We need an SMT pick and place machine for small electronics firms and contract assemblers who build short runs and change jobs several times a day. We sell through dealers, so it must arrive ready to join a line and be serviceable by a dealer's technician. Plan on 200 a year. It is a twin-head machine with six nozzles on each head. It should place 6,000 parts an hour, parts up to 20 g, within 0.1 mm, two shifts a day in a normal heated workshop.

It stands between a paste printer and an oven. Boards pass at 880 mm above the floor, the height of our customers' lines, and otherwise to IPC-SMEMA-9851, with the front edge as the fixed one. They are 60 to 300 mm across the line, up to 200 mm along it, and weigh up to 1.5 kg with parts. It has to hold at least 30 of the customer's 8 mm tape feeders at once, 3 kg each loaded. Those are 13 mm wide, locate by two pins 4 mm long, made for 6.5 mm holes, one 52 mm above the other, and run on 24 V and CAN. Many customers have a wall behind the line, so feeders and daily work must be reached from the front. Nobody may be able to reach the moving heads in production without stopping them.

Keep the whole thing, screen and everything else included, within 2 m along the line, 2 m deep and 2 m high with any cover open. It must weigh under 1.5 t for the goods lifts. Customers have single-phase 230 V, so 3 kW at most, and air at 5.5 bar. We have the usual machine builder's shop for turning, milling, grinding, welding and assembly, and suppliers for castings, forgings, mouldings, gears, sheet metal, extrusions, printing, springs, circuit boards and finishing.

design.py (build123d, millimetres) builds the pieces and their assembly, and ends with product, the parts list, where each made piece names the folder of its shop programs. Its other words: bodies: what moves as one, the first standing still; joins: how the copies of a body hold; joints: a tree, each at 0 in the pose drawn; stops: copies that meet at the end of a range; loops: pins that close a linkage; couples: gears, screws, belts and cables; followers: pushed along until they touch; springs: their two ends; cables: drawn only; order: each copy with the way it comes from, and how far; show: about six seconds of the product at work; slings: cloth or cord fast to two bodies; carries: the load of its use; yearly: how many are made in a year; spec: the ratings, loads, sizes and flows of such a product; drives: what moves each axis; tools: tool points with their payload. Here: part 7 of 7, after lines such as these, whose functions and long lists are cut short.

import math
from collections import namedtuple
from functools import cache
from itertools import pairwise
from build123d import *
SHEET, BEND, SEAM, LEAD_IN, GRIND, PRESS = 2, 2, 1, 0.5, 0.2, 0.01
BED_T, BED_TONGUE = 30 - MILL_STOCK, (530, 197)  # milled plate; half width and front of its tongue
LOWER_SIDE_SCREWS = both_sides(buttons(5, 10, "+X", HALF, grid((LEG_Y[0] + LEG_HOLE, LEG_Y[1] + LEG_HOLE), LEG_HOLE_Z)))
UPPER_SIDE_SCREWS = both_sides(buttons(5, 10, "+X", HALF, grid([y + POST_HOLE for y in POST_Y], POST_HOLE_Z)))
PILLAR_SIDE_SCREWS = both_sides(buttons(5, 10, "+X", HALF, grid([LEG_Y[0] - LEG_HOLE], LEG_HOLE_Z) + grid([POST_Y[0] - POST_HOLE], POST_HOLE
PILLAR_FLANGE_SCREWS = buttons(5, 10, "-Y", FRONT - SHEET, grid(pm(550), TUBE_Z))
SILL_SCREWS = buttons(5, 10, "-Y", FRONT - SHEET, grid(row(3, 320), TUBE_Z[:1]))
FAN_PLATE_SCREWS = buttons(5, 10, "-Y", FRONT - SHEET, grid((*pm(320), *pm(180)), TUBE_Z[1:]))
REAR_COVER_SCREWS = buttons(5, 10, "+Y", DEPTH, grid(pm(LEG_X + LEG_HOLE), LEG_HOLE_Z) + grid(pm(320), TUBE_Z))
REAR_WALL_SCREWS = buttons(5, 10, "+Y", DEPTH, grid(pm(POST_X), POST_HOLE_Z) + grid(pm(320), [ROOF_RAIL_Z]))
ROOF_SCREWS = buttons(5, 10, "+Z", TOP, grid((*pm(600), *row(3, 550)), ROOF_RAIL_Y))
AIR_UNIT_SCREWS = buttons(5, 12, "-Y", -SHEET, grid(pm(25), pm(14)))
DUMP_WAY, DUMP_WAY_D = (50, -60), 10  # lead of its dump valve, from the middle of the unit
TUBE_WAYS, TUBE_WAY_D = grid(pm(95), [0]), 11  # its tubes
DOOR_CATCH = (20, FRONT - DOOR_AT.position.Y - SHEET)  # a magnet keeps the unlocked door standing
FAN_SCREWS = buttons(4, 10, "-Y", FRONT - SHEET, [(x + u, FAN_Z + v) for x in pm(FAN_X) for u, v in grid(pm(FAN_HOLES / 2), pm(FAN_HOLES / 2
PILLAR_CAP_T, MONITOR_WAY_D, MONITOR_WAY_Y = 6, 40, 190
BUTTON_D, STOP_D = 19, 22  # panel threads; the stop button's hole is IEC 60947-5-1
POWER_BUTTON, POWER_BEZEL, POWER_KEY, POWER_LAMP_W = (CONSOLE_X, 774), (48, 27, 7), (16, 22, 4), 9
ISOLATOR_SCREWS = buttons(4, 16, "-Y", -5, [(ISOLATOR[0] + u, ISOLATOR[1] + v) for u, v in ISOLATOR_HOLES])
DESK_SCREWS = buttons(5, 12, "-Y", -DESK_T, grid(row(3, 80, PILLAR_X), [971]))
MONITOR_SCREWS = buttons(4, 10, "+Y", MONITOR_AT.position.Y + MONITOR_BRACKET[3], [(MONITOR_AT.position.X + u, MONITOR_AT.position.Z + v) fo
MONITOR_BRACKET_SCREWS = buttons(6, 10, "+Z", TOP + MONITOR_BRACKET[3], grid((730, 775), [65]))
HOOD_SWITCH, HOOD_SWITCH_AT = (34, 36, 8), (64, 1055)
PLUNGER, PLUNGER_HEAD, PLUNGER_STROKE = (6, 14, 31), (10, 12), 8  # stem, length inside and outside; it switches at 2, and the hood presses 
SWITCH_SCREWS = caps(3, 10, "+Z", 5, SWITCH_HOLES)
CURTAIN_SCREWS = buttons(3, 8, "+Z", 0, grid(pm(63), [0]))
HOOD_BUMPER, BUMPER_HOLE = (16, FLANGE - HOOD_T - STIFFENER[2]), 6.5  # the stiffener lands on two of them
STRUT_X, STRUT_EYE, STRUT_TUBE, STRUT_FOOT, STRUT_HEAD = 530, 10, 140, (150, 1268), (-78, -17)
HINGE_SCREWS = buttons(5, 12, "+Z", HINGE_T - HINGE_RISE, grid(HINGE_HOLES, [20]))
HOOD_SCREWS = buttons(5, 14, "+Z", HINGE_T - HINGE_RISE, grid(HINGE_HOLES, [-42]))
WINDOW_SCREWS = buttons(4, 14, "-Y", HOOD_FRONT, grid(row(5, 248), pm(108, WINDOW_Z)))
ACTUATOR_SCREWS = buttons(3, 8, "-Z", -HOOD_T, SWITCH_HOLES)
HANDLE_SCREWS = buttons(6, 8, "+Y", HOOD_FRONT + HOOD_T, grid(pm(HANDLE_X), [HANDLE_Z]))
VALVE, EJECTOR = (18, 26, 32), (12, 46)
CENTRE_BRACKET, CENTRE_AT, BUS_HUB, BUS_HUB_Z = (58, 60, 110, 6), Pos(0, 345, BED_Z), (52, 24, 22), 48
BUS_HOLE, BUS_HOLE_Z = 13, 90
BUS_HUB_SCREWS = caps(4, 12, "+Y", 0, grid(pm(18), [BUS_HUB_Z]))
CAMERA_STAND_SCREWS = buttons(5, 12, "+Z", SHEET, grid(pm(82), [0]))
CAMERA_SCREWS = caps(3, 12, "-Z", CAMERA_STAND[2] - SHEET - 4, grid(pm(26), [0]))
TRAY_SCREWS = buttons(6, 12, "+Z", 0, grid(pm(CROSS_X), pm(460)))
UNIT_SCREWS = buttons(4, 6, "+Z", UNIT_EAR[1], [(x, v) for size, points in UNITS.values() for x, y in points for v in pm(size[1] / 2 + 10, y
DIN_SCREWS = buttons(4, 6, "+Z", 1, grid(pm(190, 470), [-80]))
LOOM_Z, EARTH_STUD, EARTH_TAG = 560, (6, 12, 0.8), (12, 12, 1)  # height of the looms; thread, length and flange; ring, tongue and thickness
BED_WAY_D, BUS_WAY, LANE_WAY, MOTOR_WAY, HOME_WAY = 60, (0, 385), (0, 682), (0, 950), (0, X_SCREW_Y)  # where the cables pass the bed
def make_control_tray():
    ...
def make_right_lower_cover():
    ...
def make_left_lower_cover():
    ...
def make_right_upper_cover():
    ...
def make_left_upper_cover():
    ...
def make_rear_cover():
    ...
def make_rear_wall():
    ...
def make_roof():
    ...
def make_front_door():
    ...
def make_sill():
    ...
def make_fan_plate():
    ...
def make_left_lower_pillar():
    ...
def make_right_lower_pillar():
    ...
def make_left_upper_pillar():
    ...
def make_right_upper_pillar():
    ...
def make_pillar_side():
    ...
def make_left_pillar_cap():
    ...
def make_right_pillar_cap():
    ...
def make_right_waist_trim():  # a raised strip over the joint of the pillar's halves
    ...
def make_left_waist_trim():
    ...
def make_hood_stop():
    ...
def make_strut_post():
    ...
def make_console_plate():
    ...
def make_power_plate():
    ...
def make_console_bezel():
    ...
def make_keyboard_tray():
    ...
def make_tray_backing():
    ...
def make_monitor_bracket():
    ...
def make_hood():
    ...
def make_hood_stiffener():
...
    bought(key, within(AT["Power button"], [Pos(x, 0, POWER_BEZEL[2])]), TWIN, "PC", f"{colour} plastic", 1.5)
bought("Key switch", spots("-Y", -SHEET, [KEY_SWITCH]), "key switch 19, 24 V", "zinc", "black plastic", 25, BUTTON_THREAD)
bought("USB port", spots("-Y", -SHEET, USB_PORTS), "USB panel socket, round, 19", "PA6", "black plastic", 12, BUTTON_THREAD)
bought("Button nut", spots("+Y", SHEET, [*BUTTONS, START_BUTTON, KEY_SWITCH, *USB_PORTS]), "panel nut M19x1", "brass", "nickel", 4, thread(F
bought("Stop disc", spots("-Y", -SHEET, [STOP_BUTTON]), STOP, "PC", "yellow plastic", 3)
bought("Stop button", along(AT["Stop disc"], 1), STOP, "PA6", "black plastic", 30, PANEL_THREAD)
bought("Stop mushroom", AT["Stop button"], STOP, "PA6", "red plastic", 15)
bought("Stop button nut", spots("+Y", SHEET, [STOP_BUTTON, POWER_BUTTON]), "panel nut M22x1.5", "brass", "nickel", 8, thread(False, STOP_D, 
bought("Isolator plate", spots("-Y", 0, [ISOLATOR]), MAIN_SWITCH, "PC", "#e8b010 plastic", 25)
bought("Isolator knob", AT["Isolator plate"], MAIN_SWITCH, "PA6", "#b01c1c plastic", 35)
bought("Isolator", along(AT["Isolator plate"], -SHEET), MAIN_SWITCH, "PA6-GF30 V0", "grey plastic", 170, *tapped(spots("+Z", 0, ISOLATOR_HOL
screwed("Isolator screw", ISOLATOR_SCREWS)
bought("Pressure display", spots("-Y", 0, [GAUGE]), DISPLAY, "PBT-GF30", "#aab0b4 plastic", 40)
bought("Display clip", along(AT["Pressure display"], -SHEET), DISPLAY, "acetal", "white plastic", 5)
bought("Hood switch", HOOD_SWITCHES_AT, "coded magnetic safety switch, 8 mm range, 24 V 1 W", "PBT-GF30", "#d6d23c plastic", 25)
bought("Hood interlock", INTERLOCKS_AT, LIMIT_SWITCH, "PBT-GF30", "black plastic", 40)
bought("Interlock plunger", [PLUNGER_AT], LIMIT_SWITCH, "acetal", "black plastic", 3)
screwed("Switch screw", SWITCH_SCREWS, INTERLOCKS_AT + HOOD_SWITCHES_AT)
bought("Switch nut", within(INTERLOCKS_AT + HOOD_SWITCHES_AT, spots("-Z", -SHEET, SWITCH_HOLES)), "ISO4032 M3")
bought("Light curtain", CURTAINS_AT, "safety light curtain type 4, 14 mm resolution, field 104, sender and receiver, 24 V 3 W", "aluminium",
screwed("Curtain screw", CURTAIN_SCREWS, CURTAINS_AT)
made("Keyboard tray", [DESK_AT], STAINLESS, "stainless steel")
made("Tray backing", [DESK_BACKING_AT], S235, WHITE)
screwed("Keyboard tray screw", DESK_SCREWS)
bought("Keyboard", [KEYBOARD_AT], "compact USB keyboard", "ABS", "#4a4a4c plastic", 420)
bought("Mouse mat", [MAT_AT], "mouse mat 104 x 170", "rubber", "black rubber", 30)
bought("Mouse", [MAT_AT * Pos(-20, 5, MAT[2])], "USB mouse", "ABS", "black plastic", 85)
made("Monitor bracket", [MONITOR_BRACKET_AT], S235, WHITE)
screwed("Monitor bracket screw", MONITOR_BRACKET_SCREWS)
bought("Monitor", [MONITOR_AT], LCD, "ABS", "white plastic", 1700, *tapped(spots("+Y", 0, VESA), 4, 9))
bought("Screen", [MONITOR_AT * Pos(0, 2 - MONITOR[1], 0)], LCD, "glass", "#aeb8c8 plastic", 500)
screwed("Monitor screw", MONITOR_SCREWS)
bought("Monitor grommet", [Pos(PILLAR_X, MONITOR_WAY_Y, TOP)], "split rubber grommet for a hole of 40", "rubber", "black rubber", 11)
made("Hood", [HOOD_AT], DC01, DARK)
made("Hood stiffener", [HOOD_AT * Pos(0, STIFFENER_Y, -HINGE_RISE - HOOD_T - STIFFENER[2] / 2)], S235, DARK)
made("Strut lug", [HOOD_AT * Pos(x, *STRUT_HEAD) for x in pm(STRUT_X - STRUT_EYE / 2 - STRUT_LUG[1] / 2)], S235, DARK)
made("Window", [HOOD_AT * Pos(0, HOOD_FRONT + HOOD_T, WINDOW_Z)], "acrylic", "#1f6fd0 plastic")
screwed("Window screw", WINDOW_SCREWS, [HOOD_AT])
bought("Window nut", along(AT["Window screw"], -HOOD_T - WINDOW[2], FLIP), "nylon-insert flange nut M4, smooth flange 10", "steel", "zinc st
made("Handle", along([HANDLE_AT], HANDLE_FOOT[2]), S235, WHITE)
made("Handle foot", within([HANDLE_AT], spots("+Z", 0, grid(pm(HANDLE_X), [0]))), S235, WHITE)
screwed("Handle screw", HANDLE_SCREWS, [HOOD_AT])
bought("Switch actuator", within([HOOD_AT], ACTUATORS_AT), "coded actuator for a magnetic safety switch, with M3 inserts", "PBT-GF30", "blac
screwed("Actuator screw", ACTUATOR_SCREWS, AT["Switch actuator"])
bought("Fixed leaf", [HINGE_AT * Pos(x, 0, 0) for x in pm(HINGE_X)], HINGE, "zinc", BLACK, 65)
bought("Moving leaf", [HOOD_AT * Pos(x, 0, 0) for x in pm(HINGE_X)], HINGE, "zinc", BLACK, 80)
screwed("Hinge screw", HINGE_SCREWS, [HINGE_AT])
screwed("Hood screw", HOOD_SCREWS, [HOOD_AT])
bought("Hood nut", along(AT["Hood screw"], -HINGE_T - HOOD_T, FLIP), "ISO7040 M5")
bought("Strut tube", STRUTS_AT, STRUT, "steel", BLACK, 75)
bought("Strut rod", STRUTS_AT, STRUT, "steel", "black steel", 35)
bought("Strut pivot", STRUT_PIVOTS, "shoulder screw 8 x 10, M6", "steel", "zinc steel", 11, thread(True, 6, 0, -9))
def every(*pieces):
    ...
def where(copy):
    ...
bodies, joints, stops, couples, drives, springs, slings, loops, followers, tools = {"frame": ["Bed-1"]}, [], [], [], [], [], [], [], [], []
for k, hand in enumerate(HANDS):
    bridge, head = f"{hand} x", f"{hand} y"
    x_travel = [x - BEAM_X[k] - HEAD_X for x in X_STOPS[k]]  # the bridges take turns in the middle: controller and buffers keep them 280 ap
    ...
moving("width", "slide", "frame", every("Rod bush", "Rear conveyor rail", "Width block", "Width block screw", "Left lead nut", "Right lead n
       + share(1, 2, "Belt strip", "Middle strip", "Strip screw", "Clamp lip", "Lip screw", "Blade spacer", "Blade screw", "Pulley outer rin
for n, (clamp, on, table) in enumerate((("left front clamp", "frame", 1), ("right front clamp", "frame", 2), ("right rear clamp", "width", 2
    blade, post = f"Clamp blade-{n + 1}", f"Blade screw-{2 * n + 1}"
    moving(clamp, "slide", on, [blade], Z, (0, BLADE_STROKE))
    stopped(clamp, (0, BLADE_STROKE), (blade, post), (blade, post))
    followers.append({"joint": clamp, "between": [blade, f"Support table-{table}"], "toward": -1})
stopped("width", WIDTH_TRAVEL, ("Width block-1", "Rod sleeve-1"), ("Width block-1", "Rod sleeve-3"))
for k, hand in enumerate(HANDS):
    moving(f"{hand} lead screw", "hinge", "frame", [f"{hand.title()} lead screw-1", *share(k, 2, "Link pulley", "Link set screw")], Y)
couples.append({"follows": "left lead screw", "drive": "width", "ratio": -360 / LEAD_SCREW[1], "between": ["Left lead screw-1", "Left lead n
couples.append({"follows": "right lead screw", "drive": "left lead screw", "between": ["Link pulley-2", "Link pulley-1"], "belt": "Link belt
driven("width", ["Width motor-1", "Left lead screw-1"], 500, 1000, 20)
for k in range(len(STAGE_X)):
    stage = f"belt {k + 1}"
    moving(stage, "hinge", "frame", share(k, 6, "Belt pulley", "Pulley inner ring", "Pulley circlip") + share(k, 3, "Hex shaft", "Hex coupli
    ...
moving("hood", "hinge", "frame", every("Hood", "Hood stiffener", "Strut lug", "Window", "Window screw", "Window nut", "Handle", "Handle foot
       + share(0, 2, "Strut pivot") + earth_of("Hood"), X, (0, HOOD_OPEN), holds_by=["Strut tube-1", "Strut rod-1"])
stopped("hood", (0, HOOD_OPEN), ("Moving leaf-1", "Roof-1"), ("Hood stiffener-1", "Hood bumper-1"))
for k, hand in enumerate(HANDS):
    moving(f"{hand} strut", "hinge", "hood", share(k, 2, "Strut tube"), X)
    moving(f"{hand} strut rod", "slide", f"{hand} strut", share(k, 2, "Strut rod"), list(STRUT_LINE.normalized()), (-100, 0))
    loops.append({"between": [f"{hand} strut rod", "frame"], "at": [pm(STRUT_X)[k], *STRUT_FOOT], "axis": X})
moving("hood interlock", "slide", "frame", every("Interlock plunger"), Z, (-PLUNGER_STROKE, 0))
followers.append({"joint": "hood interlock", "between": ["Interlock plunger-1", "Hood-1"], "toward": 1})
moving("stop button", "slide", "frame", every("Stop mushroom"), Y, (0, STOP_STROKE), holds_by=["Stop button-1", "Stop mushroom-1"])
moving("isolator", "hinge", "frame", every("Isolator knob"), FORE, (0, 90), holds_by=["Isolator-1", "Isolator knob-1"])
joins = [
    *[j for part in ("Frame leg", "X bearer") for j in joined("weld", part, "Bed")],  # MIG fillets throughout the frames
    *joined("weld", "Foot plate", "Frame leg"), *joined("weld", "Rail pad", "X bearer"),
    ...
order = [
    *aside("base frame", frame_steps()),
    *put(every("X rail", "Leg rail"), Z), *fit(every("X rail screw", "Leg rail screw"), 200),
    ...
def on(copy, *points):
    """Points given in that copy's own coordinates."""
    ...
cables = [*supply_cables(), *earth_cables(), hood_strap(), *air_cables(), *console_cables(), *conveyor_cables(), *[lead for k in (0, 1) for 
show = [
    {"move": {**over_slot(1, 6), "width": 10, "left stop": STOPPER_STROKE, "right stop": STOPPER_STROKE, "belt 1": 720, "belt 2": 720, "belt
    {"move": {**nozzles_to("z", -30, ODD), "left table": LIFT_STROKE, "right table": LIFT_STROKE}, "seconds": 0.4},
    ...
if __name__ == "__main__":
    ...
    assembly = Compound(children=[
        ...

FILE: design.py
        *placed("Cable bush", make_round(0, (BUS_HOLE + 0.4, CENTRE_BRACKET[3]), (BUS_HOLE + 2, CENTRE_BRACKET[3] + 1), bore=7)),  # Cable bush
        *placed("Bus hub screw", make_screw(BUS_HUB_SCREWS)),  # Bus hub screw
        *placed("Camera stand", make_camera_stand()),  # Camera stand
        *placed("Camera stand screw", make_screw(CAMERA_STAND_SCREWS)),  # Camera stand screw
        *placed("Part camera", make_part_camera()),  # Part camera
        *placed("Ring light", make_ring_light()),  # Ring light
        *placed("Part camera screw", make_screw(CAMERA_SCREWS)),  # Part camera screw
        *placed("Control tray", make_control_tray()),  # Control tray
        *placed("Control tray screw", make_screw(TRAY_SCREWS)),  # Control tray screw
        *placed("X servo drive", make_control_unit("X servo drive")),  # X servo drive
        *placed("Y servo drive", make_control_unit("Y servo drive")),  # Y servo drive
        *placed("Stepper drive", make_control_unit("Stepper drive")),  # Stepper drive
        *placed("Computer", make_control_unit("Computer")),  # Computer
        *placed("Logic supply", make_control_unit("Logic supply")),  # Logic supply
        *placed("Stepper supply", make_control_unit("Stepper supply")),  # Stepper supply
        *placed("Mains filter", make_control_unit("Mains filter")),  # Mains filter
        *placed("Air unit", make_air_unit()),  # Air unit
        *placed("Air unit screw", make_screw(AIR_UNIT_SCREWS)),  # Air unit screw
        *placed("Dump grommet", make_round(-SHEET, (DUMP_WAY_D + 0.4, 0), (DUMP_WAY_D + 4, 1.5), bore=4.5)),  # Dump grommet
        *placed("Tube grommet", make_round(-SHEET, (TUBE_WAY_D + 0.4, 0), (TUBE_WAY_D + 4, 1.5), bore=8.2)),  # Tube grommet
        *placed("Air distributor", make_control_unit("Air distributor")),  # Air distributor
        *placed("Valve island", make_control_unit("Valve island")),  # Valve island
        *placed("Unit screw", make_screw(UNIT_SCREWS)),  # Unit screw
        *placed("DIN rail", make_din_rail()),  # DIN rail
        *placed("DIN rail screw", make_screw(DIN_SCREWS)),  # DIN rail screw
        *placed("Terminal block", make_din_gear("Terminal block")),  # Terminal block
        *placed("Fuse block", make_din_gear("Fuse block")),  # Fuse block
        *placed("Safety relay", make_din_gear("Safety relay")),  # Safety relay
        *placed("Contactor", make_din_gear("Contactor")),  # Contactor
        *placed("Breaker", make_din_gear("Breaker")),  # Breaker
        *placed("Earth stud", make_round(0, (7.5, EARTH_STUD[2]), EARTH_STUD[:2])),  # Earth stud
        *placed("Earth tag", make_earth_tag()),  # Earth tag
        *placed("Earth nut", make_nut(6, 10, 5.2)),  # Earth nut
        *placed("Bed grommet", make_round(-BED_T, (BED_WAY_D + 0.4, 0), bore=BED_WAY_D - 4)),  # Bed grommet
        *placed("Left lower pillar", make_left_lower_pillar()),  # Left lower pillar
        *placed("Right lower pillar", make_right_lower_pillar()),  # Right lower pillar
        *placed("Left upper pillar", make_left_upper_pillar()),  # Left upper pillar
        *placed("Right upper pillar", make_right_upper_pillar()),  # Right upper pillar
        *placed("Pillar side", make_pillar_side()),  # Pillar side
        *placed("Left pillar cap", make_left_pillar_cap()),  # Left pillar cap
        *placed("Right pillar cap", make_right_pillar_cap()),  # Right pillar cap
        *placed("Left waist trim", make_left_waist_trim()),  # Left waist trim
        *placed("Right waist trim", make_right_waist_trim()),  # Right waist trim
        *placed("Hood stop", make_hood_stop()),  # Hood stop
        *placed("Hood bumper", make_round(-2 * SHEET, (BUMPER_HOLE + 0.4, 0), HOOD_BUMPER)),  # Hood bumper
        *placed("Strut post", make_strut_post()),  # Strut post
        *placed("Pillar side screw", make_screw(PILLAR_SIDE_SCREWS)),  # Pillar side screw
        *placed("Pillar flange screw", make_screw(PILLAR_FLANGE_SCREWS)),  # Pillar flange screw
        *placed("Left lower cover", make_left_lower_cover()),  # Left lower cover
        *placed("Right lower cover", make_right_lower_cover()),  # Right lower cover
        *placed("Left upper cover", make_left_upper_cover()),  # Left upper cover
        *placed("Right upper cover", make_right_upper_cover()),  # Right upper cover
        *placed("Lower cover screw", make_screw(LOWER_SIDE_SCREWS)),  # Lower cover screw
        *placed("Upper cover screw", make_screw(UPPER_SIDE_SCREWS)),  # Upper cover screw
        *placed("Rear cover", make_rear_cover()),  # Rear cover
        *placed("Rear cover screw", make_screw(REAR_COVER_SCREWS)),  # Rear cover screw
        *placed("Rear wall", make_rear_wall()),  # Rear wall
        *placed("Rear wall screw", make_screw(REAR_WALL_SCREWS)),  # Rear wall screw
        *placed("Roof", make_roof()),  # Roof
        *placed("Roof screw", make_screw(ROOF_SCREWS)),  # Roof screw
        *placed("Front door", make_front_door()),  # Front door
        *placed("Sill", make_sill()),  # Sill
        *placed("Sill screw", make_screw(SILL_SCREWS)),  # Sill screw
        *placed("Fan plate", make_fan_plate()),  # Fan plate
        *placed("Fan plate screw", make_screw(FAN_PLATE_SCREWS)),  # Fan plate screw
        *placed("Fan", make_fan()),  # Fan
        *placed("Fan screw", make_screw(FAN_SCREWS)),  # Fan screw
        *placed("Door lock", make_cam_lock()),  # Door lock
        *placed("Lock cam", make_lock_cam()),  # Lock cam
        *placed("Door pull", make_door_pull()),  # Door pull
        *placed("Door catch", make_round(-8, (5, 0), DOOR_CATCH)),  # Door catch
        *placed("Mains gland", make_round(-14, (STOP_D, 0), (28, 8), (24, 24), bore=12)),  # Mains gland
        *placed("Air inlet", make_round(-14, (STOP_D, 0), (26, 5), (16, 18), bore=8)),  # Air inlet
        *placed("Line socket", make_panel_socket(STOP_D, (13, 13))),  # Line socket
        *placed("Rear panel nut", make_nut(STOP_D, 27, 5)),  # Rear panel nut
        *placed("Console plate", make_console_plate()),  # Console plate
        *placed("Power plate", make_power_plate()),  # Power plate
        *placed("Console bezel", make_console_bezel()),  # Console bezel
        *placed("Push button", make_push_button()),  # Push button
        *placed("Green button", make_push_button()),  # Green button
        *placed("Red button", make_power_key(POWER_KEY[0])),  # Red button
        *placed("On button", make_power_key(POWER_KEY[0])),  # On button
        *placed("Pilot lens", make_power_key(POWER_LAMP_W)),  # Pilot lens
        *placed("Power button", make_power_button()),  # Power button
        *placed("Key switch", make_panel_socket(BUTTON_D, (2, 8))),  # Key switch
        *placed("USB port", make_panel_socket(BUTTON_D, (13, 6))),  # USB port
        *placed("Button nut", make_nut(BUTTON_D, 22, 3)),  # Button nut
        *placed("Stop disc", make_round(0, (60, 1), bore=STOP_D + 0.3)),  # Stop disc
        *placed("Stop button", make_stop_button()),  # Stop button
        *placed("Stop mushroom", make_stop_mushroom()),  # Stop mushroom
        *placed("Stop button nut", make_nut(STOP_D, 27, 5)),  # Stop button nut
        *placed("Isolator plate", make_isolator_plate()),  # Isolator plate
        *placed("Isolator knob", make_isolator_knob()),  # Isolator knob
        *placed("Isolator", make_isolator()),  # Isolator
        *placed("Isolator screw", make_screw(ISOLATOR_SCREWS)),  # Isolator screw
        *placed("Pressure display", make_pressure_display()),  # Pressure display
        *placed("Display clip", make_display_clip()),  # Display clip
        *placed("Hood switch", make_small_box(HOOD_SWITCH)),  # Hood switch
        *placed("Hood interlock", make_interlock()),  # Hood interlock
        *placed("Interlock plunger", make_round(-PLUNGER[1], (PLUNGER[0], PLUNGER[2] - PLUNGER_HEAD[1]), (PLUNGER_HEAD[0], PLUNGER[2]))),  # Interlock plunger
        *placed("Switch screw", make_screw(SWITCH_SCREWS)),  # Switch screw
        *placed("Switch nut", make_nut(3, 5.5, 2.4)),  # Switch nut
        *placed("Light curtain", make_light_curtain()),  # Light curtain
        *placed("Curtain screw", make_screw(CURTAIN_SCREWS)),  # Curtain screw
        *placed("Keyboard tray", make_keyboard_tray()),  # Keyboard tray
        *placed("Tray backing", make_tray_backing()),  # Tray backing
        *placed("Keyboard tray screw", make_screw(DESK_SCREWS)),  # Keyboard tray screw
        *placed("Keyboard", make_keyboard()),  # Keyboard
        *placed("Mouse mat", make_mouse_mat()),  # Mouse mat
        *placed("Mouse", make_mouse()),  # Mouse
        *placed("Monitor bracket", make_monitor_bracket()),  # Monitor bracket
        *placed("Monitor bracket screw", make_screw(MONITOR_BRACKET_SCREWS)),  # Monitor bracket screw
        *placed("Monitor", make_monitor()),  # Monitor
        *placed("Screen", make_screen()),  # Screen
        *placed("Monitor screw", make_screw(MONITOR_SCREWS)),  # Monitor screw
        *placed("Monitor grommet", make_round(-PILLAR_CAP_T, (MONITOR_WAY_D + 0.4, 0), (MONITOR_WAY_D + 6, 1.5), bore=10)),  # Monitor grommet
        *placed("Hood", make_hood()),  # Hood
        *placed("Hood stiffener", make_hood_stiffener()),  # Hood stiffener
        *placed("Strut lug", make_strut_lug()),  # Strut lug
        *placed("Window", make_window()),  # Window
        *placed("Window screw", make_screw(WINDOW_SCREWS)),  # Window screw
        *placed("Window nut", make_window_nut()),  # Window nut
        *placed("Handle", make_handle()),  # Handle
        *placed("Handle foot", make_handle_foot()),  # Handle foot
        *placed("Handle screw", make_screw(HANDLE_SCREWS)),  # Handle screw
        *placed("Switch actuator", make_switch_magnet()),  # Switch actuator
        *placed("Actuator screw", make_screw(ACTUATOR_SCREWS)),  # Actuator screw
        *placed("Fixed leaf", make_hinge_leaf(moving=False)),  # Fixed leaf
        *placed("Moving leaf", make_hinge_leaf(moving=True)),  # Moving leaf
        *placed("Hinge screw", make_screw(HINGE_SCREWS)),  # Hinge screw
        *placed("Hood screw", make_screw(HOOD_SCREWS)),  # Hood screw
        *placed("Hood nut", make_nut(5, 8, 6.2)),  # Hood nut
        *placed("Strut tube", make_strut_tube()),  # Strut tube
        *placed("Strut rod", make_strut_rod()),  # Strut rod
        *placed("Strut pivot", make_shoulder_screw(8, STRUT_EYE, 6)),  # Strut pivot
    ])

product = {
    "name": "Twin-head SMT pick and place machine",
    "yearly": 200,
    "pieces": PIECES, "bodies": bodies, "joins": joins, "joints": joints, "stops": stops, "loops": loops, "couples": couples, "followers": followers,
    "springs": springs, "slings": slings, "drives": drives, "tools": tools, "cables": cables, "order": order, "show": show,
    "carries": [{"on": ["Keyboard tray-1"], "newtons": 200}, {"on": every("Feeder base"), "newtons": 900}],
    "spec": {"grams": 1_200_000, "volts": 230, "watts": 3000, "mates": [["Monitor bracket-1", "VESA 75"]],
             "flows": [{"of": "air", "bar": 5.5, "in": list(where("Manifold inlet-1").position), "out": list(on("Ejector-6", (0, 0, 2 - EJECTOR[1]))[0]), "bore": 1.5}]},
}
